Subject: New hand bolt cutter for our service range

Hello,

We supply fencing crews, steel fixers and maintenance fitters. They need a two-handed bolt cutter for soft steel rod, bolts and mesh up to 8 mm. The cutters they carry now are either too long for the van or too hard to close. Hardened chain and lock shackles are not this tool's job.

One adult must cut an 8 mm soft steel rod, laid deep in the jaws, with no more than 400 N at each grip. The hands should never be more than 600 mm apart. With the tool fully shut there must still be 45 mm between the grips for gloved fingers.

Closed, it has to lie in a drawer 500 mm long and 140 mm wide. It should weigh no more than 1.8 kg. Shops will hang it by one grip on a 5 mm wire hook.

It works outdoors, in rain and grit, and gets a wipe and some oil now and then. We want 1,000 cuts in 8 mm rod before the edges need attention. After that the owner must be able to reset the jaws with ordinary spanners, without sending the tool back.

We expect to sell 20,000 a year and can pay 16 euros for each finished tool at the works door. Please let that figure guide how many different tooled pieces you design.

The maker has presses, lathes, machining centres, welding, grinding, heat treatment and a paint line. Its regular suppliers cover castings, mouldings, forgings, extrusions, sintered and turned parts, springs, wire goods and standard fasteners.

Please send us a proposal with your reasoning.

Regards,
Product manager, hand tools

---

**What the rod asks for**

An 8 mm rod has a section of 50 mm². At about 360 MPa for soft steel, parting it takes 50 × 360 = 18 kN at the edges. The hands may give 400 N each, so the tool needs a leverage of at least 45 while the rod is being cut. I take the peak force when the edges are halfway through, 4 mm apart. I also let the 400 N act sideways on a grip, because people twist a cutter that sticks.

**One lever or two**

A plain single-pivot cutter is the cheapest layout. In a 500 mm drawer, with the nose 43 mm ahead of the pivot and the hand 55 mm from the end, its lever is about 400 mm. With the rod 21 mm from the pivot that gives 19 to 1, or about 945 N. It loses.

So the handles work a toggle, which spreads the tails of two rocking jaws. Each jaw pivots between two straps, with the jaw bolts 39 mm apart. The tail bolt sits 76 mm behind the jaw pivot. Two heads join the tails at a centre bolt. With the edges 4 mm apart, the centre bolt lies 18.6 mm behind the tail bolts. The handles still stand about 71 degrees from their closed stop, so hands that press straight toward each other act only 197 mm behind the centre bolt. The leverage is then 197/18.6 × 76/20.6 = 39, and the hand force 18,000/39 = about 460 N before friction, which is too much.

Leverage climbs as the toggle straightens. Lugs on the heads stop it 5 mm short of dead centre, so it cannot lock. They meet while the edges are still 0.03 to 0.13 mm apart, which spares the edges. Opening ends when the eyes of the jaw tails meet. The handles have then turned 119 degrees from their closed stop and the hands are about 505 mm apart.

**Two equal jaws that keep in step**

Five pivots alone leave the straps free to swing, and one edge could run ahead of the other. Meshing teeth would cure that, but a tooth through the full thickness of one jaw needs a gap in the other, so there would be two jaw shapes. The price argues for one forging die and one set of fixtures. Both jaws are therefore the same piece, turned over, and each has a round notch. A bought 6 × 8 mm hardened roller lies in the two notches and acts as a shared tooth.

The notches start 1.5 mm behind the line of the jaw bolts and swing to 2.6 mm ahead of it. At full opening, I estimate that a roller lying home in one notch is still caught 1.4 mm deep by the other jaw, and 0.3 mm with both jaws set as far apart as they go.

**Jaw edges and heat treatment**

The jaws are 42CrMo4, 8.5 mm thick. Two 32 degree bevels give a 64 degree edge, with 30 mm of it exposed. They are drop forged, milled, hardened, ground and blackened.

The edge needs 56 to 61 HRC to last, but a body that hard would be brittle round the notch and bore. So the whole jaw is quenched and tempered to about 45 HRC, and then the edge alone is induction hardened. I estimate about 800 MPa at the notch in a rated cut, against a yield of about 1,300 MPa at that hardness.

**A gap the owner can reset**

The rod and the tail load add up at the jaw bolt: 18 + 18 × 20.6/76 = 23 kN. Fixed pivots would carry this, but wear could then only be taken up by new parts. Instead each jaw rocks on a bush whose outside is 0.4 mm off the bolt's axis. A flat on the bolt turns the bush, and a pointer sunk in the head shows where it stands.

The nut clamps serrated washer, front strap, bush and rear strap solid. The bush is 8.6 mm long, so the jaw keeps 0.1 mm of side play however hard the nut is pulled.

The bolt shank is 9.92 mm thick, less the flat, and sheared in two planes: 23,000/(2 × 74) = 155 MPa. Class 10.9 boron steel carries that easily. The bush is sintered, since pressing forms the eccentric outside and the flat in the bore together. Turning and broaching 40,000 a year would cost more.

The straps are 5 mm C45 plate. Across a hole, 15 × 5 mm of metal carries half the load: 11,500/75 = 153 MPa. They are blanked, then reamed. The front one has an apron that covers the gap between the tails just behind the bolts.

**Heads and handles**

The heads are 42CrMo4 drop forgings with sawn forks. The male head has a fork for its jaw tail and a single eye at the centre. The female head has one wide fork that takes its jaw tail and the male eye.

Three equal 8 mm shoulder bolts join them. Each shoulder is 0.8 mm longer than the 18 mm fork, so the nut seats its washer on the shoulder and does not pinch the fork.

A solid steel arm as strong as an 18 × 2 mm tube would be 15.5 mm thick and add about 0.25 kg to the pair, which uses up most of what the mass limit leaves. So the arms are S355 tube, flattened at the mouth and crimped on a forged spigot of 18 × 8 mm. At its root, 400 N at 219 mm gives 87,600/331 = 265 MPa in the cutting plane and 87,600/157 = 560 MPa sideways, before the effect of the root radius. The heads have no heat treatment set yet; it must be chosen before release so that their yield clears the sideways stress with that radius counted.

The tube leaves the head at 8 degrees and bends back to 3. Straight at 8 degrees, the tool would lie 147 mm wide. Straight at 3 degrees, only about 31 mm would be left for the fingers.

The grips are moulded TPE, 1 mm tight on the tube. One mould serves both handles.

**Putting it together**

1. Flatten the tube mouths, push them on the bare spigots, crimp, and powder coat with bores and forks masked. Push on the warmed grips.
2. Pass the jaw bolts through the serrated washers and front strap. Add bushes, jaws, roller, rear strap, washers and locknuts.
3. Join the heads with the centre bolt, then fit the jaw tails into the forks with the other two.
4. Cut a test rod to seat the pivots, set the gap with both pointers turned alike, and tighten to about 20 Nm.

**Check against the brief**

- Hand force, 400 N: missed, about 460 N calculated before friction. Before release, jaw tails, heads and tubes must be re-proportioned together until the leverage at 4 mm clears 45 with friction counted, which may use up the room left in the drawer and between the hands.
- Hands no more than 600 mm apart: met, 505 mm at mid-grip and about 530 mm between the middles of the hands when they are level with the ends of the grips.
- Finger room, 45 mm: met, 50 mm with the lugs touching.
- Drawer, 500 × 140 mm: met, 449 × 123 mm with the lugs lying 1.8 mm apart.
- Mass, 1.8 kg: met, about 1.5 kg by calculation.
- 5 mm hook: met, the hole is 6 mm.
- 1,000 cuts: to be tested.
- Reset with ordinary spanners: met, 16 mm on the head and 13 mm on the nut. That the clamped setting holds under load is to be tested.
- Rain and grit: to be tested. The pivots are greased but not sealed, and the black parts depend on the owner's oil.
- 16 euros: not costed; the prices of all pieces and the assembly time have still to be added up before release. The single jaw shape, bought roller, sintered bush, blanked straps and shared grip serve it.

Four weak spots remain. The jaw needs both heat treatments; with the edge hardening alone its body stays near 30 HRC, and the notch would yield in a rated cut. The roller lets one jaw lead the other by an estimated 0.3 to 0.5 mm, and by 0.7 mm with the pointers toward the nose. A user's whole weight pressing sideways on a grip, about 800 N, will bend the tube for good and puts about 1,120 MPa on the spigot root. That stays open: please tell us whether the tool must bear it, in which case spigot and tube have to be made thicker. Flattening the tube mouth is an extra forming step that cannot be skipped, because the round tube does not fit the spigot.

design.py (build123d, millimetres) builds the pieces and their assembly, and ends with product, the parts list, where each made piece names the folder of its shop programs. Its other words: bodies: what moves as one, the first standing still; joins: how the copies of a body hold; joints: a tree, each at 0 in the pose drawn; holds_by: the pair that keeps a setting, or hand, or load; stops: copies that meet at the end of a range; loops: pins that close a linkage; order: each copy with the way it comes from, and how far; show: about six seconds of the product at work; stands: false if it is held, hung or bolted down; set: formed after fitting; along: threaded on before the wire is fixed; yearly: how many are made in a year; spec: the ratings, loads, sizes and flows of such a product.

FILE: design.py
"""Compound-lever bolt cutter, 450 mm, for 8 mm soft steel rod.

The tool lies flat with its nose toward -x; x = 0 runs through the jaw bolts. Jaw, heads, tube and grip are
drawn for the +y side, about their middle plane, and are turned over for the other side.
"""
from math import acos, asin, cos, degrees, pi, radians, sin, tan

from build123d import *


ROD_AT = 21                        # the wide-open jaws take the rated 8 mm soft rod this far ahead of their bolts
CUT_FORCE, HAND_FORCE = 18000, 400  # newtons on that rod and at a grip

# Linkage
BOLT_Y = 19.5                      # jaw bolts, either side of the middle
ECCENTRIC = 0.4                    # throw of the bush that the jaw rocks on, toward the pointer
POINTER_ANGLE = 12                 # both pointers are set this far inward
PIVOT = Vector(0, BOLT_Y) + Vector(-ECCENTRIC, 0).rotate(Axis.Z, POINTER_ANGLE)
TAIL = Vector(75.5, 25)            # tail bolt
CENTRE = Vector(81, 0)             # centre bolt, and origin of the heads
LINK = TAIL - CENTRE
PIN_PLAY = 0.04                    # taken off each journal that runs, and is ground
SHANK_PLAY = 0.08                  # taken off the jaw bolts, which are clamped, and stay as headed
SIDE_PLAY = 0.1                    # of the jaws between the straps, which the bushes hold apart
FORK_PLAY = 0.4                    # of an eye in its fork
DRAFT, POCKET_DRAFT = 5, 30        # of the forgings
FORGE_STOCK, GRIND_STOCK = 1, 0.15  # on faces that are milled or ground

# Jaw. Contours are circles (x, y, r) joined by tangents.
JAW_T = 8.5
NOSE_X, TAIL_R, JAW_RIM_R = -43.5, 8.5, 2
EDGE_END = -9                      # the edge runs on under the straps, since opening swings it forward
JAW_CONTOUR = [(NOSE_X + 3, 2, 3), (2, 5, 6), (14.5, -5.5, -10), (TAIL.X, TAIL.Y, TAIL_R), (62.5, 44.7, -15),
               (-1.5, 4, 30), (13, -29, 66), (NOSE_X + 5, 4, 5)]
EDGE_GAP, EDGE_LAND = 0.16, 0.3
BEVEL, MILLED_BEVEL = 32, 30       # to the face: as ground, and in the run-out
RUN_OUT_TIP = Vector(EDGE_END, -1)  # of the cone in which the bevel ends
ROLLER_D, ROLLER_L = 6, 8          # keeps the jaws in step; shorter than they are thick
NOTCH = Vector(1.5, ECCENTRIC)     # behind the bolts, so that opening swings it evenly past them and it stays on the roller
NOTCH_D = ROLLER_D + 0.1
# The lip ahead of the notch stands back only as far as the jaws can be set closer; the heel slopes away, so that they rock
JAW_INSIDE = [(NOSE_X - 4, EDGE_GAP / 2), (EDGE_END + 0.5, EDGE_GAP / 2), (-6, NOTCH.Y), (NOTCH.X, NOTCH.Y), (9, 2.6)]
RECESS_AT, RECESS_L, RECESS_W = (40.5, 21.5), 29.5, 9
RECESS_DEPTH = 1

# Straps. Outlines are corners (x, y, r) of the +y half.
STRAP_T, APRON_STEP = 5, 1
STRAP_W, STRAP_RIM_R = 25, 0.4
STRAP_END = [(-STRAP_W / 2, 29.5, 3.5), (0, 32, 40), (STRAP_W / 2, 29.5, 3.5)]
APRON_X, APRON_R = 29.5, 2
APRON = [(15, 21.5, 7), (APRON_X, 18.5, 3)]

# Jaw bolt. Its nut clamps serrated washer, front strap, bush and rear strap solid, which keeps the setting and leaves the jaw free.
JAW_BOLT_AF = 16                   # spanner size
JAW_BOLT_HEAD, JAW_BOLT_L, JAW_BOLT_M, JAW_BOLT_PITCH = 6.4, 32, 8, 1.25    # M8
SHANK_D, PIVOT_D = 10, 14          # holes in straps and bush, and in the jaw
BUSH_L = JAW_T + SIDE_PLAY
SERRATED_BORE, SERRATED_D, SERRATED_T, SERRATIONS = 10.5, 18, 0.9, 24       # DIN 6798 A
SERRATED_H = 1.1                   # over its teeth, clamped flat
BUSH_AT = SERRATED_H + STRAP_T     # from under the head
PACK = BUSH_AT + BUSH_L + STRAP_T
SHANK_L = PACK - 0.5               # one diameter through both shear planes, ending within the rear strap
KEY_FLAT, KEY_FROM = 4.2, BUSH_AT - 1           # the flat that turns the bush: from the axis, and from under the head
LEAD_IN = 0.4                      # chamfer of the shank
POINTER, POINTER_DEPTH = [(-6.3, 0, 0.4), (1, 0, 2)], 0.7
POINT = 0.1                        # chamfer of all bolts, as a share of the thread

# Heads
FORK_T, RIB_T, WEB_T = 18, 14.5, 10.5
SLOT_W, LINK_D = JAW_T + FORK_PLAY, 8
EYE_R, BLEND_R, RIM_R, BACK_R = 7.5, 1.5, 1.2, 5
BACK = Pos(LINK) * Rot(Z=3) * Pos(0, EYE_R)     # runs along the outer edge
MOUTH = Pos(51, 24.5) * Rot(Z=8)   # where the tube meets the head
SHOULDER_W, SHOULDER_R = 22.5, 2
SPIGOT_L, ROOT_R = 50, 3
LUG_X, LUG_GAP, LUG_R = 42.5, 1.8, 2.5
EYES = [(LINK.X, LINK.Y, EYE_R), (-13, 10.2, -9), (0, 0, EYE_R)]
MALE_NECK = [(3.5, -1, 5), (10.3, 5.6, -1.5)]
FEMALE_NECK = [(10.6, 4, -3)]
LUG = [(31, 3.3, -6), (LUG_X - LUG_R, LUG_GAP / 2 + LUG_R, LUG_R), (LUG_X, LUG_GAP / 2 + LUG_R, LUG_R), (51.5, 6, -6)]
POCKET = [(-30, -20, 0), (50, -20, 0), (42.5, 21.5, 3), (-30, 20, 0)]
MALE_CHEEK = [(-25, 0.5, 0), (-5, 41, 31), (38, 45, 0), (-25, 45, 0)]
FEMALE_CHEEK = [(-25, -15, 0), (18.5, -15, 0), (-10, 16, 27.5), (10, 45, 0), (-25, 45, 0)]
FACED_D = 18                       # spot faces of the male eye
MALE_SLOT, FEMALE_SLOT = [(-9, 5), (14, 35)], [(11.5, -9), (4, 35)]         # floors of the forks

# Link bolt
LINK_BOLT_AF = 11                  # spanner size
LINK_BOLT_HEAD, LINK_BOLT_L, LINK_BOLT_M, LINK_BOLT_PITCH = 4, 29, 6, 1     # M6
SHOULDER_L = FORK_T + 0.8          # the nut draws its washer onto this shoulder, so a fork forged thick stays free
WASHER_T = 1.6                     # ISO 7089

# Tube
TUBE_D, OVAL_W, OVAL_L, ROUND_AT = 18, 22, 50, 105      # flat oval at the mouth, round from the bend on
TUBE_WALL, OVAL_T = 2, 12
MOUTH_PLAY = 0.6                   # of the flattened mouth on the forged spigot, until the crimp closes it all round
SEAM = 0.5                         # between mouth and shoulder
BELL_L, BELL_W = 1.8, 1            # cone in the mouth, which clears the root of the spigot
TUBE_CHAMFER = 0.6                 # starts the grip
BEND_AT, BEND_ANGLE, BEND_R = 112, 5, 140
TUBE_REST = 144                    # from the bend to the end
DIMPLE_AT, DIMPLE_R, DISH_R = 38.5, 4, (26, 14)
DIMPLE_DEPTH, DISH_DEPTH = 1.8, 0.6
GRIP_AT = 52                       # from the bend
GRIP_SEAT = Pos(BEND_AT, 0) * Rot(Z=-BEND_ANGLE) * Pos(GRIP_AT, 0)

# Grip. The collar's sections are (inner edge, outer edge, half thickness, fullness).
GRIP_T, FULLNESS = 23, 2.6
FINGER_SIDE = [(20, -11.7), (27, -11), (34.5, -12), (41.5, -14), (47, -13.5), (53, -13.5), (60.5, -15), (66, -14.4), (73, -14.4),
               (80, -15.5), (88, -14.2), (96, -13.5), (104, -14.3), (109, -13.3), (110.5, -11)]
PALM_SIDE = [(17, 11.3), (24, 11), (41, 12), (60, 13), (80, 13.8), (89, 14), (97, 12), (104.5, 7), (109, 0), (110.5, -7)]
COLLAR = [((2.5, -10.5), (-3, 11.5), 11, FULLNESS), ((14, -13.5), (6, 16.5), 13, 3.6),
          (FINGER_SIDE[0], PALM_SIDE[0], GRIP_T / 2, FULLNESS)]
GRIP_BORE, GRIP_DEPTH, CORE_NOSE = TUBE_D - 1, TUBE_REST - GRIP_AT, 13    # stretched over the tube
HANG_AT, HANG_D = (104, -7.5), 6
PANEL = [(42.5, -1.5, 5.5), (90, -3.5, 5), (91, 4, 7), (43, 3, 5.5)]
DIAMONDS_AT, DIAMONDS, DIAMOND_PITCH = Vector(66, 1), (17, 6), 4.2
GROOVE_W, GROOVE_DEPTH = 0.6, 0.4
RIB_PITCH, RIB_R, RIBS = 3, 1, 6

MID = JAW_BOLT_L - BUSH_AT - BUSH_L / 2                                         # height of the middle plane
OPEN = 2 * degrees(acos(TAIL_R / LINK.length) - acos(LINK.Y / LINK.length))     # the tail eyes meet
SHUT = -2 * degrees(asin(LUG_GAP / 2 / LUG_X))                                  # the lugs meet


def contour(circles):
    """The face inside a belt laid anticlockwise round circles (x, y, r); r < 0 is a hollow, r = 0 a corner."""
    runs = []
    for (x0, y0, r0), (x1, y1, r1) in zip(circles, circles[1:] + circles[:1]):
        span = Vector(x1 - x0, y1 - y0)
        out = span.normalized().rotate(Axis.Z, -degrees(acos((r0 - r1) / span.length)))
        runs.append((Vector(x0, y0) + out * r0, Vector(x1, y1) + out * r1))
    edges = [Edge.make_line(a, b) for a, b in runs]
    edges += [Edge.make_tangent_arc(b, b - a, c) for (a, b), (c, _) in zip(runs, runs[1:] + runs[:1]) if b != c]
    return Face(Wire(edges))


def nearest(edges, point):
    return edges.sort_by_distance(point)[0]


def jaw_forging():
    with BuildPart() as forging:
        top = JAW_T / 2 + FORGE_STOCK
        extrude(contour(JAW_CONTOUR), top, taper=DRAFT)
        fillet(forging.edges().group_by(Axis.Z)[-1], JAW_RIM_R)
        with BuildSketch(Plane.XY.offset(top)):
            with Locations(RECESS_AT):
                SlotOverall(RECESS_L, RECESS_W)
        extrude(amount=-RECESS_DEPTH - FORGE_STOCK, taper=POCKET_DRAFT, mode=Mode.SUBTRACT)
        fillet(forging.faces().filter_by(Plane.XY).sort_by(Axis.Z)[1].edges(), BLEND_R)
        mirror(about=Plane.XY)
    return forging.part


def make_jaw():
    with BuildPart() as jaw:
        add(jaw_forging())
        split(bisect_by=Plane.XY.offset(JAW_T / 2), keep=Keep.BOTTOM)
        split(bisect_by=Plane.XY.offset(-JAW_T / 2), keep=Keep.TOP)
        with BuildSketch():  # edge land, heel, roller notch and bolt holes
            Polygon((JAW_INSIDE[0][0], -5), (JAW_INSIDE[-1][0], -5), *JAW_INSIDE[::-1], align=None)
            for place, d in ((NOTCH, NOTCH_D), (PIVOT, PIVOT_D), (TAIL, LINK_D)):
                with Locations(place):
                    Circle(d / 2)
        extrude(amount=JAW_T, both=True, mode=Mode.SUBTRACT)
        with BuildPart(mode=Mode.PRIVATE) as bevel:
            with BuildSketch(Plane.YZ.offset(EDGE_END)):
                with Locations(Pos(EDGE_GAP / 2, EDGE_LAND / 2) * Rot(Z=BEVEL)):
                    Rectangle(2 * JAW_T, JAW_T, align=(Align.CENTER, Align.MIN))
                Rectangle(4 * JAW_T, JAW_T, align=(Align.CENTER, Align.MIN), mode=Mode.INTERSECT)
            extrude(amount=NOSE_X)
            with Locations(RUN_OUT_TIP):
                Cone(0, JAW_T, JAW_T * tan(radians(MILLED_BEVEL)), align=(Align.CENTER, Align.CENTER, Align.MIN))
        add([bevel.part, bevel.part.mirror(Plane.XY)], mode=Mode.SUBTRACT)
    return jaw.part


def strap_corners(half):
    return half + [(x, -y, r) for x, y, r in half[::-1]]


def strap_plate(half):
    corners = strap_corners(half)
    with BuildPart() as plate:
        with BuildSketch():
            with BuildLine():
                FilletPolyline([c[:2] for c in corners], radius=[c[2] for c in corners], close=True)
            make_face()
        extrude(amount=STRAP_T, dir=(0, 0, 1))
        fillet(plate.edges().group_by(Axis.Z)[-1], STRAP_RIM_R)
        with Locations((0, BOLT_Y), (0, -BOLT_Y)):
            Hole(SHANK_D / 2)
    return plate.part


def make_rear_strap():
    return strap_plate(STRAP_END)


def make_front_strap():
    with BuildPart() as strap:
        add(strap_plate(STRAP_END + APRON))
        with BuildSketch(Plane.XZ) as side:  # the apron lies lower and ends in a round
            Polygon((-STRAP_W, 0), (APRON_X, 0), (APRON_X, STRAP_T - APRON_STEP), (STRAP_W / 2, STRAP_T - APRON_STEP),
                    (STRAP_W / 2, STRAP_T), (-STRAP_W, STRAP_T), align=None)
            fillet(side.vertices().group_by(Axis.X)[-1].sort_by(Axis.Y)[-1], APRON_R)
        extrude(amount=2 * BOLT_Y, both=True, mode=Mode.INTERSECT)
    return strap.part


def dimples(inset):
    """What the crimp displaces on both flat sides, a pit in a shallow dish: outside the tube, or with the wall as inset inside."""
    with BuildPart() as punch:
        with BuildSketch(Plane.XY.offset(OVAL_T / 2 - DISH_DEPTH + DISH_R[1])):
            with Locations((DIMPLE_AT, 0)):
                Ellipse(DISH_R[0] + inset, DISH_R[1] + inset)
            split(bisect_by=Plane.XZ)
        revolve(axis=Axis((0, 0, OVAL_T / 2 - DISH_DEPTH + DISH_R[1]), (1, 0, 0)))
        with Locations((DIMPLE_AT, 0, OVAL_T / 2 - DIMPLE_DEPTH + DIMPLE_R)):
            Sphere(DIMPLE_R + inset)
        fillet(punch.edges(Select.NEW), DIMPLE_R - inset)
    return [punch.part, punch.part.mirror(Plane.XY)]


def spigot_half():
    with BuildPart() as stub:
        with BuildSketch(Plane.YZ.offset(-2)):
            SlotOverall(OVAL_W - 2 * TUBE_WALL, OVAL_T - 2 * TUBE_WALL)
        extrude(amount=SPIGOT_L + 2)
        fillet(stub.edges().group_by(Axis.X)[-1], 3.5)
        add(dimples(TUBE_WALL), mode=Mode.SUBTRACT)
        split(bisect_by=Plane.XY)
    return stub.part


def head_forging(neck, cheek):
    """Three levels (web, rib along back and shoulder, cheek of the fork), blended, within one drafted outline."""
    corners = [(MOUTH * Pos(-SHOULDER_R, side * (SHOULDER_W / 2 - SHOULDER_R))).position for side in (-1, 1)]
    outline = contour(EYES + neck + LUG + [(c.X, c.Y, SHOULDER_R) for c in corners])
    with BuildPart() as forging:
        with BuildSketch(Plane(BACK * Pos(X=-20) * Plane.YZ.location)) as rib:  # rib level, rounded off toward the back
            Polygon((-50, 0), (RIB_T / 2 - 3, 0), (-3, RIB_T / 2), (-50, RIB_T / 2), align=None)
            fillet(rib.vertices().group_by(Axis.Y)[-1].sort_by(Axis.X)[-1], BACK_R)
        extrude(amount=90)
        # web level, blended at root and rim
        extrude(-contour(POCKET).moved(Pos(Z=RIB_T / 2)), (RIB_T - WEB_T) / 2, taper=POCKET_DRAFT, mode=Mode.SUBTRACT)
        fillet(nearest(forging.edges(), (20, 20, WEB_T / 2)), BLEND_R)
        fillet(nearest(forging.edges(), (20, 23.5, RIB_T / 2)), BLEND_R)
        # cheek level, blended likewise
        extrude(contour(cheek), FORK_T / 2, taper=POCKET_DRAFT / 2)
        fillet(nearest(forging.edges(Select.NEW), (25, 26.5, RIB_T / 2)), BLEND_R)
        fillet(nearest(forging.edges().group_by(Axis.Z)[-1], (20, 20, FORK_T / 2)), BLEND_R)
        # outline with its draft, rounded all the way round
        extrude(outline, FORK_T, taper=DRAFT, mode=Mode.INTERSECT)
        fillet(nearest(forging.edges(), (LINK.X - EYE_R, LINK.Y, FORK_T / 2)), RIM_R)
        # spigot, blended into the shoulder
        add(spigot_half().moved(MOUTH))
        fillet(nearest(forging.edges(), (MOUTH * Pos(Z=OVAL_T / 2 - TUBE_WALL)).position), ROOT_R)
        mirror(about=Plane.XY)
    return forging.part


def machined_head(forging, floor):
    with BuildPart() as head:
        add(forging)
        with BuildSketch():
            Polygon(*floor, (-20, floor[1][1]), (-20, floor[0][1]), align=None)
        extrude(amount=SLOT_W / 2, both=True, mode=Mode.SUBTRACT)
        with Locations((0, 0), LINK):
            Hole(LINK_D / 2)
    return head.part


def make_male_head():
    with BuildPart() as head:
        add(machined_head(head_forging(MALE_NECK, MALE_CHEEK), MALE_SLOT))
        with BuildSketch(Plane.XY.offset(JAW_T / 2), Plane.YX.offset(JAW_T / 2)):
            Circle(FACED_D / 2)
        extrude(amount=FORK_T, mode=Mode.SUBTRACT)
    return head.part


def make_female_head():
    return machined_head(head_forging(FEMALE_NECK, FEMALE_CHEEK), FEMALE_SLOT)


def tube_path(start=SEAM):
    end = (GRIP_SEAT * Pos(GRIP_DEPTH, 0)).position
    with BuildLine() as path:
        FilletPolyline((start, 0), (BEND_AT, 0), end, radius=BEND_R)
    return path.wire()


def tube_body(inset, play):
    """The tube as a solid: its outside, or with the wall as inset its bore."""
    with BuildPart() as body:
        with BuildSketch(Plane.YZ.offset(SEAM), Plane.YZ.offset(OVAL_L)):
            SlotOverall(OVAL_W + play - 2 * inset, OVAL_T + play - 2 * inset)
        with BuildSketch(Plane.YZ.offset(ROUND_AT)):
            Circle(TUBE_D / 2 - inset)
        loft(ruled=True)
        with BuildSketch(Plane.YZ.offset(ROUND_AT)):
            Circle(TUBE_D / 2 - inset)
        sweep(path=tube_path(ROUND_AT))
        if not play:
            add(dimples(inset), mode=Mode.SUBTRACT)
    return body.part


def make_handle_tube(play=0):
    """As crimped; or with play, as it is pushed on the spigot."""
    with BuildPart() as tube:
        add(tube_body(0, play))
        chamfer(tube.edges().sort_by(Axis.X)[-1], TUBE_CHAMFER)
        add(tube_body(TUBE_WALL, play), mode=Mode.SUBTRACT)
        mouth = tube.faces().sort_by(Axis.X)[0]
        chamfer(mouth.inner_wires()[0].edges(), BELL_W, BELL_L, reference=mouth)
    return tube.part


def grip_section(inner, outer, height, fullness):
    """The upper half of a section: between an ellipse (fullness 2) and a square."""
    middle, reach = (Vector(outer) + Vector(inner)) / 2, (Vector(outer) - Vector(inner)) / 2
    points = []
    for k in range(13):
        c, s = cos(k * pi / 12), sin(k * pi / 12)
        size = (abs(c) ** fullness + abs(s) ** fullness) ** (-1 / fullness)
        points.append(middle + (reach * c + Vector(0, 0, height * s)) * size)
    arch = Edge.make_spline(points, [(0, 0, 1), (0, 0, -1)], parameters=list(range(13)))
    return Face(Wire([arch, Edge.make_line(inner, outer)]))


def grip_half():
    """The upper half of the grip, without its bore."""
    fingers, palm = (Edge.make_spline([Vector(p) for p in side]) for side in (FINGER_SIDE, PALM_SIDE))
    with BuildPart() as body:
        steps = [sin(k * pi / 72) for k in (*range(34), 36)]  # closer together toward the round end
        loft([grip_section(fingers @ t, palm @ t, GRIP_T / 2 * (1 - 0.96 * t ** 13) ** 0.6, FULLNESS) for t in steps])
    with BuildSketch() as lattice:  # crossed grooves within a border
        add(contour(PANEL))
        with BuildSketch(mode=Mode.SUBTRACT):
            with Locations(DIAMONDS_AT, DIAMONDS_AT + Vector(1, 1) * DIAMOND_PITCH / 2):
                with GridLocations(DIAMOND_PITCH, DIAMOND_PITCH, *DIAMONDS):
                    RegularPolygon(DIAMOND_PITCH / 2 - GROOVE_W / 2 ** 0.5, 4)
            add(contour([(x, y, r - GROOVE_W) for x, y, r in PANEL]), mode=Mode.INTERSECT)
    with BuildPart() as grooves:
        extrude(lattice.sketch, TUBE_D, dir=(0, 0, 1))
        add(body.part.moved(Pos(Z=-GROOVE_DEPTH)), mode=Mode.SUBTRACT)
    with BuildPart() as half:
        loft([grip_section(*row) for row in COLLAR], ruled=True)
        add(body.part)
        with BuildSketch():  # hanging hole, and fine ribs on both edges behind the collar
            with Locations(HANG_AT):
                Circle(HANG_D / 2)
            for side, out in ((fingers, -1), (palm, 1)):
                with Locations([side @ ((k + 0.5) * RIB_PITCH / side.length) + (0, out * (RIB_R - GROOVE_DEPTH)) for k in range(RIBS)]):
                    Circle(RIB_R)
        extrude(amount=GRIP_T, mode=Mode.SUBTRACT)
        add(grooves.part, mode=Mode.SUBTRACT)
    return half.part


def grip_core(start=-10):
    """The bore, with a pointed end that cores out the grip's tip."""
    with BuildPart() as core:
        with BuildSketch(Plane.XZ):
            Polygon((start, 0), (GRIP_DEPTH + CORE_NOSE, 0), (GRIP_DEPTH + CORE_NOSE, 2), (GRIP_DEPTH, GRIP_BORE / 2),
                    (start, GRIP_BORE / 2), align=None)
        revolve(axis=Axis.X)
    return core.part


def make_grip():
    with BuildPart() as grip:
        add(grip_half())
        mirror(about=Plane.XY)
        add(grip_core(), mode=Mode.SUBTRACT)
    return grip.part


def hexagon(af, height, both_ends=False):
    """A bolt head or nut on z = 0, with its corners turned off at 30 degrees."""
    flat, rim = af / 2 - 0.1, 0.6 * af
    drop = (rim - flat) * tan(radians(30))
    with BuildPart() as head:
        with BuildSketch():
            RegularPolygon(af / 2, 6, major_radius=False)
        extrude(amount=height)
        with BuildSketch(Plane.XZ):
            Polygon((0, 0), (flat, 0), (rim, drop if both_ends else 0), (rim, height - drop), (flat, height), (0, height), align=None)
        revolve(axis=Axis.Z, mode=Mode.INTERSECT)
    return head.part


def keyed(play):
    """The section of the bush's bore, or less the play that of the shank."""
    with BuildSketch() as section:
        Circle((SHANK_D - play) / 2)
        split(bisect_by=Plane.YZ.offset(play - KEY_FLAT))
    return section.face()


def make_jaw_bolt():
    with BuildPart() as bolt:
        add(hexagon(JAW_BOLT_AF, JAW_BOLT_HEAD))
        for d, length, point in ((SHANK_D - SHANK_PLAY, SHANK_L, LEAD_IN), (JAW_BOLT_M, JAW_BOLT_L, POINT * JAW_BOLT_M)):
            Cylinder(d / 2, length, align=(Align.CENTER, Align.CENTER, Align.MAX))
            chamfer(bolt.edges().sort_by(Axis.Z)[0], point)
        with Locations((SHANK_PLAY - KEY_FLAT, 0, -KEY_FROM)):
            Box(SHANK_D, SHANK_D, SHANK_L, align=(Align.MAX, Align.CENTER, Align.MAX), mode=Mode.SUBTRACT)
        extrude(contour(POINTER).moved(Pos(Z=JAW_BOLT_HEAD)), POINTER_DEPTH, dir=(0, 0, -1), mode=Mode.SUBTRACT)
    return bolt.part


def make_eccentric_bush():
    with BuildPart() as bush:
        with Locations((-ECCENTRIC, 0)):
            Cylinder((PIVOT_D - PIN_PLAY) / 2, BUSH_L)
        extrude(keyed(0), BUSH_L, both=True, mode=Mode.SUBTRACT)
    return bush.part


def make_link_bolt():
    with BuildPart() as bolt:
        add(hexagon(LINK_BOLT_AF, LINK_BOLT_HEAD))
        for d, length in ((LINK_D - PIN_PLAY, SHOULDER_L), (LINK_BOLT_M, LINK_BOLT_L)):
            Cylinder(d / 2, length, align=(Align.CENTER, Align.CENTER, Align.MAX))
        chamfer(bolt.edges().sort_by(Axis.Z)[0], POINT * LINK_BOLT_M)
    return bolt.part


def make_washer(bore, outside, thickness=WASHER_T):  # ISO 7089
    with BuildPart() as washer:
        Cylinder(outside / 2, thickness, align=(Align.CENTER, Align.CENTER, Align.MIN))
        Hole(bore / 2)
    return washer.part


def make_serrated_washer():  # DIN 6798 A, with its twisted teeth pressed to the fitted height
    with BuildPart() as washer:
        Cylinder(SERRATED_D / 2 - 2, SERRATED_T)
        with PolarLocations(SERRATED_D / 2 - 1, SERRATIONS):
            Box(2.6, 1.5, SERRATED_T, rotation=(20, 0, 0))
        Cylinder(SERRATED_D / 2, SERRATED_H, mode=Mode.INTERSECT)
        Hole(SERRATED_BORE / 2)
    return washer.part

def make_locknut(thread, af, hex_height, height):  # ISO 7040
    with BuildPart() as nut:
        add(hexagon(af, hex_height, both_ends=True))
        with Locations((0, 0, hex_height)):
            Cone(0.47 * af, 0.4 * af, height - hex_height, align=(Align.CENTER, Align.CENTER, Align.MIN))
        Hole(thread / 2)
    return nut.part


def make_roller():  # DIN 5402
    with BuildPart() as roller:
        Cylinder(ROLLER_D / 2, ROLLER_L)
        fillet(roller.edges().filter_by(GeomType.CIRCLE), 0.4)
    return roller.part


if __name__ == "__main__":
    jaw, tube, grip = make_jaw(), make_handle_tube(), make_grip()
    jaw_bolt, link_bolt = make_jaw_bolt(), make_link_bolt()
    serrated, bush = make_serrated_washer(), make_eccentric_bush()
    washer_m8, nut_m8 = make_washer(8.4, 16), make_locknut(JAW_BOLT_M, 13, 6.8, 9.2)
    washer_m6, nut_m6 = make_washer(6.4, 12), make_locknut(LINK_BOLT_M, 10, 5.2, 7)
    over = Rot(X=180)
    middle = Pos(Z=MID)
    sides = [middle, middle * over]
    heads = [side * Pos(CENTRE) for side in sides]
    strap_z = BUSH_L / 2
    jaw_bolts = [Pos(0, s * BOLT_Y, JAW_BOLT_L) * Rot(Z=s * POINTER_ANGLE) for s in (1, -1)]
    link_bolts = [Pos(at.X, s * at.Y, MID + FORK_T / 2) * Rot(Z=turn) for at, s, turn in ((TAIL, 1, 20), (TAIL, -1, 0), (CENTRE, 1, 35))]
    assembly = Compound(children=[
        middle * Pos(Z=strap_z) * make_front_strap(),  # Front strap-1
        middle * Pos(Z=-strap_z - STRAP_T) * make_rear_strap(),  # Rear strap-1
        *[side * jaw for side in sides],  # Jaw
        middle * Pos(NOTCH.X, 0) * make_roller(),  # Timing roller-1
        *[place * jaw_bolt for place in jaw_bolts],  # Jaw bolt
        *[place * Pos(Z=-SERRATED_H / 2) * serrated for place in jaw_bolts],  # Serrated washer
        *[place * Pos(Z=MID - JAW_BOLT_L) * bush for place in jaw_bolts],  # Eccentric bush
        *[place * over * Pos(Z=PACK) * washer_m8 for place in jaw_bolts],  # Jaw washer
        *[place * over * Pos(Z=PACK + WASHER_T) * nut_m8 for place in jaw_bolts],  # Jaw nut
        heads[0] * make_male_head(),  # Male head-1
        heads[1] * make_female_head(),  # Female head-1
        *[place * link_bolt for place in link_bolts],  # Link bolt
        *[place * over * Pos(Z=SHOULDER_L) * washer_m6 for place in link_bolts],  # Link washer
        *[place * over * Pos(Z=SHOULDER_L + WASHER_T) * nut_m6 for place in link_bolts],  # Link nut
        *[head * MOUTH * tube for head in heads],  # Handle tube
        *[head * MOUTH * GRIP_SEAT * grip for head in heads],  # Grip
    ])

jaw_side = [f"{name}-{k}" for name in ("Jaw bolt", "Serrated washer", "Eccentric bush", "Jaw washer", "Jaw nut") for k in (1, 2)]
link_sets = [[f"{name}-{k}" for name in ("Link bolt", "Link washer", "Link nut")] for k in (1, 2, 3)]
UP, DOWN = [0, 0, 1], [0, 0, -1]
tube_way = [(MOUTH.x_axis.direction.X, s * MOUTH.x_axis.direction.Y, 0) for s in (1, -1)]
grip_way = [((MOUTH * GRIP_SEAT).x_axis.direction.X, s * (MOUTH * GRIP_SEAT).x_axis.direction.Y, 0) for s in (1, -1)]


def bolt_thread(d, pitch, shoulder, length):
    return [{"male": True, "d": d, "pitch": pitch, "from": [0, 0, -shoulder - pitch], "to": [0, 0, -length]}]


def handle_steps(k, head):
    return [{"put": [head]},
            {"put": [f"Handle tube-{k}"], "from": tube_way[k - 1], "travel": SPIGOT_L + 5},
            {"put": [f"Grip-{k}"], "from": grip_way[k - 1], "travel": GRIP_DEPTH + 10}]


def link_steps(bolts, washers, nuts):
    return [{"put": bolts, "from": UP, "travel": 35}, {"put": washers, "from": DOWN, "travel": 15}, {"put": nuts, "from": DOWN, "travel": 15}]


product = {
    "name": "Bolt cutter 450 mm",
    "yearly": 20000,
    "stands": False,
    "pieces": {
        "Jaw": {"folder": "jaw", "material": "alloy steel 42CrMo4", "finish": "blackened steel"},
        "Front strap": {"folder": "front_strap", "material": "steel C45", "finish": "blackened steel"},
        "Rear strap": {"folder": "rear_strap", "material": "steel C45", "finish": "blackened steel"},
        "Jaw bolt": {"folder": "jaw_bolt", "material": "bolt steel 23MnB4", "finish": "blackened steel",
                     "threads": bolt_thread(JAW_BOLT_M, JAW_BOLT_PITCH, SHANK_L, JAW_BOLT_L)},
        "Eccentric bush": {"folder": "eccentric_bush", "material": "sintered steel", "finish": "steel"},
        "Link bolt": {"folder": "link_bolt", "material": "bolt steel 23MnB4", "finish": "blackened steel",
                      "threads": bolt_thread(LINK_BOLT_M, LINK_BOLT_PITCH, SHOULDER_L, LINK_BOLT_L)},
        # Head and tube are powder coated as one, after the crimp and with bores and forks masked
        "Male head": {"folder": "male_head", "material": "alloy steel 42CrMo4", "finish": "#e8381a paint"},
        "Female head": {"folder": "female_head", "material": "alloy steel 42CrMo4", "finish": "#e8381a paint"},
        "Handle tube": {"folder": "handle_tube", "material": "structural steel S355", "finish": "#e8381a paint", "set": True},
        "Grip": {"folder": "grip", "material": "TPE", "finish": "#2b2b2d plastic"},
        "Timing roller": {"bought": "hardened roller DIN 5402 6 x 8", "material": "bearing steel 100Cr6", "finish": "steel"},
        "Serrated washer": {"bought": "serrated lock washer DIN 6798 A 10.5", "material": "spring steel", "finish": "blackened steel"},
        "Jaw washer": {"bought": "ISO7089 M8", "finish": "blackened steel"},
        "Jaw nut": {"bought": "ISO7040 M8", "finish": "blackened steel"},
        "Link washer": {"bought": "ISO7089 M6", "finish": "blackened steel"},
        "Link nut": {"bought": "ISO7040 M6", "finish": "blackened steel"},
    },
    "bodies": {
        # With its nut slackened, each jaw bolt turns all round to set the edge gap; it is listed as clamped
        "straps": ["Front strap-1", "Rear strap-1", *jaw_side],
        "far jaw": ["Jaw-1"],
        "near jaw": ["Jaw-2"],
        "roller": ["Timing roller-1"],
        # The link bolts can turn, and float a little endwise, in their forks
        "male handle": ["Male head-1", "Handle tube-1", "Grip-1", *link_sets[0]],
        "female handle": ["Female head-1", "Handle tube-2", "Grip-2", *link_sets[1], *link_sets[2]],
    },
    "joins": [["Handle tube-1", "Male head-1", "crimp"], ["Handle tube-2", "Female head-1", "crimp"],
              ["Grip-1", "Handle tube-1", "press"], ["Grip-2", "Handle tube-2", "press"]],  # warmed and stretched on
    "joints": [
        {"name": "far jaw", "type": "hinge", "on": "straps", "moves": "far jaw", "at": [PIVOT.X, PIVOT.Y, MID], "axis": DOWN},
        {"name": "near jaw", "type": "hinge", "on": "straps", "moves": "near jaw", "at": [PIVOT.X, -PIVOT.Y, MID], "axis": UP},
        # The roller lies loose in both notches and on no slide; this joint and its two slots give its path
        {"name": "roller", "type": "slide", "on": "straps", "moves": "roller", "at": [NOTCH.X, 0, MID], "axis": [-1, 0, 0]},
        {"name": "tail", "type": "hinge", "on": "far jaw", "moves": "male handle", "at": [TAIL.X, TAIL.Y, MID], "axis": UP},
        {"name": "handles", "type": "hinge", "on": "male handle", "moves": "female handle", "at": [CENTRE.X, 0, MID], "axis": DOWN,
         "range": [SHUT, OPEN], "holds_by": "hand"},
    ],
    "loops": [
        {"between": ["female handle", "near jaw"], "at": [TAIL.X, -TAIL.Y, MID], "axis": UP},
        *[{"between": [jaw_body, "roller"], "type": "slot", "at": [NOTCH.X, 0, MID], "axis": UP, "along": [0, 1, 0]}
          for jaw_body in ("far jaw", "near jaw")],
    ],
    "stops": [{"joint": "handles", "at": SHUT, "between": ["Male head-1", "Female head-1"]},
              {"joint": "handles", "at": OPEN, "between": ["Jaw-1", "Jaw-2"]}],
    "order": [
        {"group": "male handle", "steps": handle_steps(1, "Male head-1")},
        {"group": "female handle", "steps": handle_steps(2, "Female head-1")},
        {"put": ["Front strap-1"]},
        {"put": ["Serrated washer-1", "Serrated washer-2"], "from": UP, "travel": 10},
        {"put": ["Jaw bolt-1", "Jaw bolt-2"], "from": UP, "travel": 35},
        {"put": ["Eccentric bush-1", "Eccentric bush-2"], "from": DOWN, "travel": 30},
        {"put": ["Jaw-1"], "from": DOWN, "travel": 30},
        {"put": ["Jaw-2"], "from": DOWN, "travel": 30},
        {"put": ["Timing roller-1"], "from": DOWN, "travel": 30},
        {"put": ["Rear strap-1"], "from": DOWN, "travel": 25},
        {"put": ["Jaw washer-1", "Jaw washer-2"], "from": DOWN, "travel": 20},
        {"put": ["Jaw nut-1", "Jaw nut-2"], "from": DOWN, "travel": 20},
        {"group": "handles", "steps": [{"put": ["@female handle"]}, {"put": ["@male handle"], "from": [0, 1, 0], "travel": 30},
                                       *link_steps(*([name] for name in link_sets[2]))]},
        {"put": ["@handles"], "from": [1, 0, 0], "travel": 30},
        *link_steps(*map(list, zip(*link_sets[:2]))),
    ],
    "show": [{"move": {"handles": 105}, "seconds": 2}, {"move": {"handles": 60}, "seconds": 1},
             {"move": {"handles": SHUT}, "seconds": 2.5}, {"move": {"handles": 0}, "seconds": 0.5}],
    "spec": {"size": [450, 123, None],
             "work": [{"drive": "handles", "by": "arm", "out": "far jaw", "travel": 12, "newtons": CUT_FORCE * ROD_AT}],
             "loads": [{"joint": "handles", "newtons": HAND_FORCE}]},
}
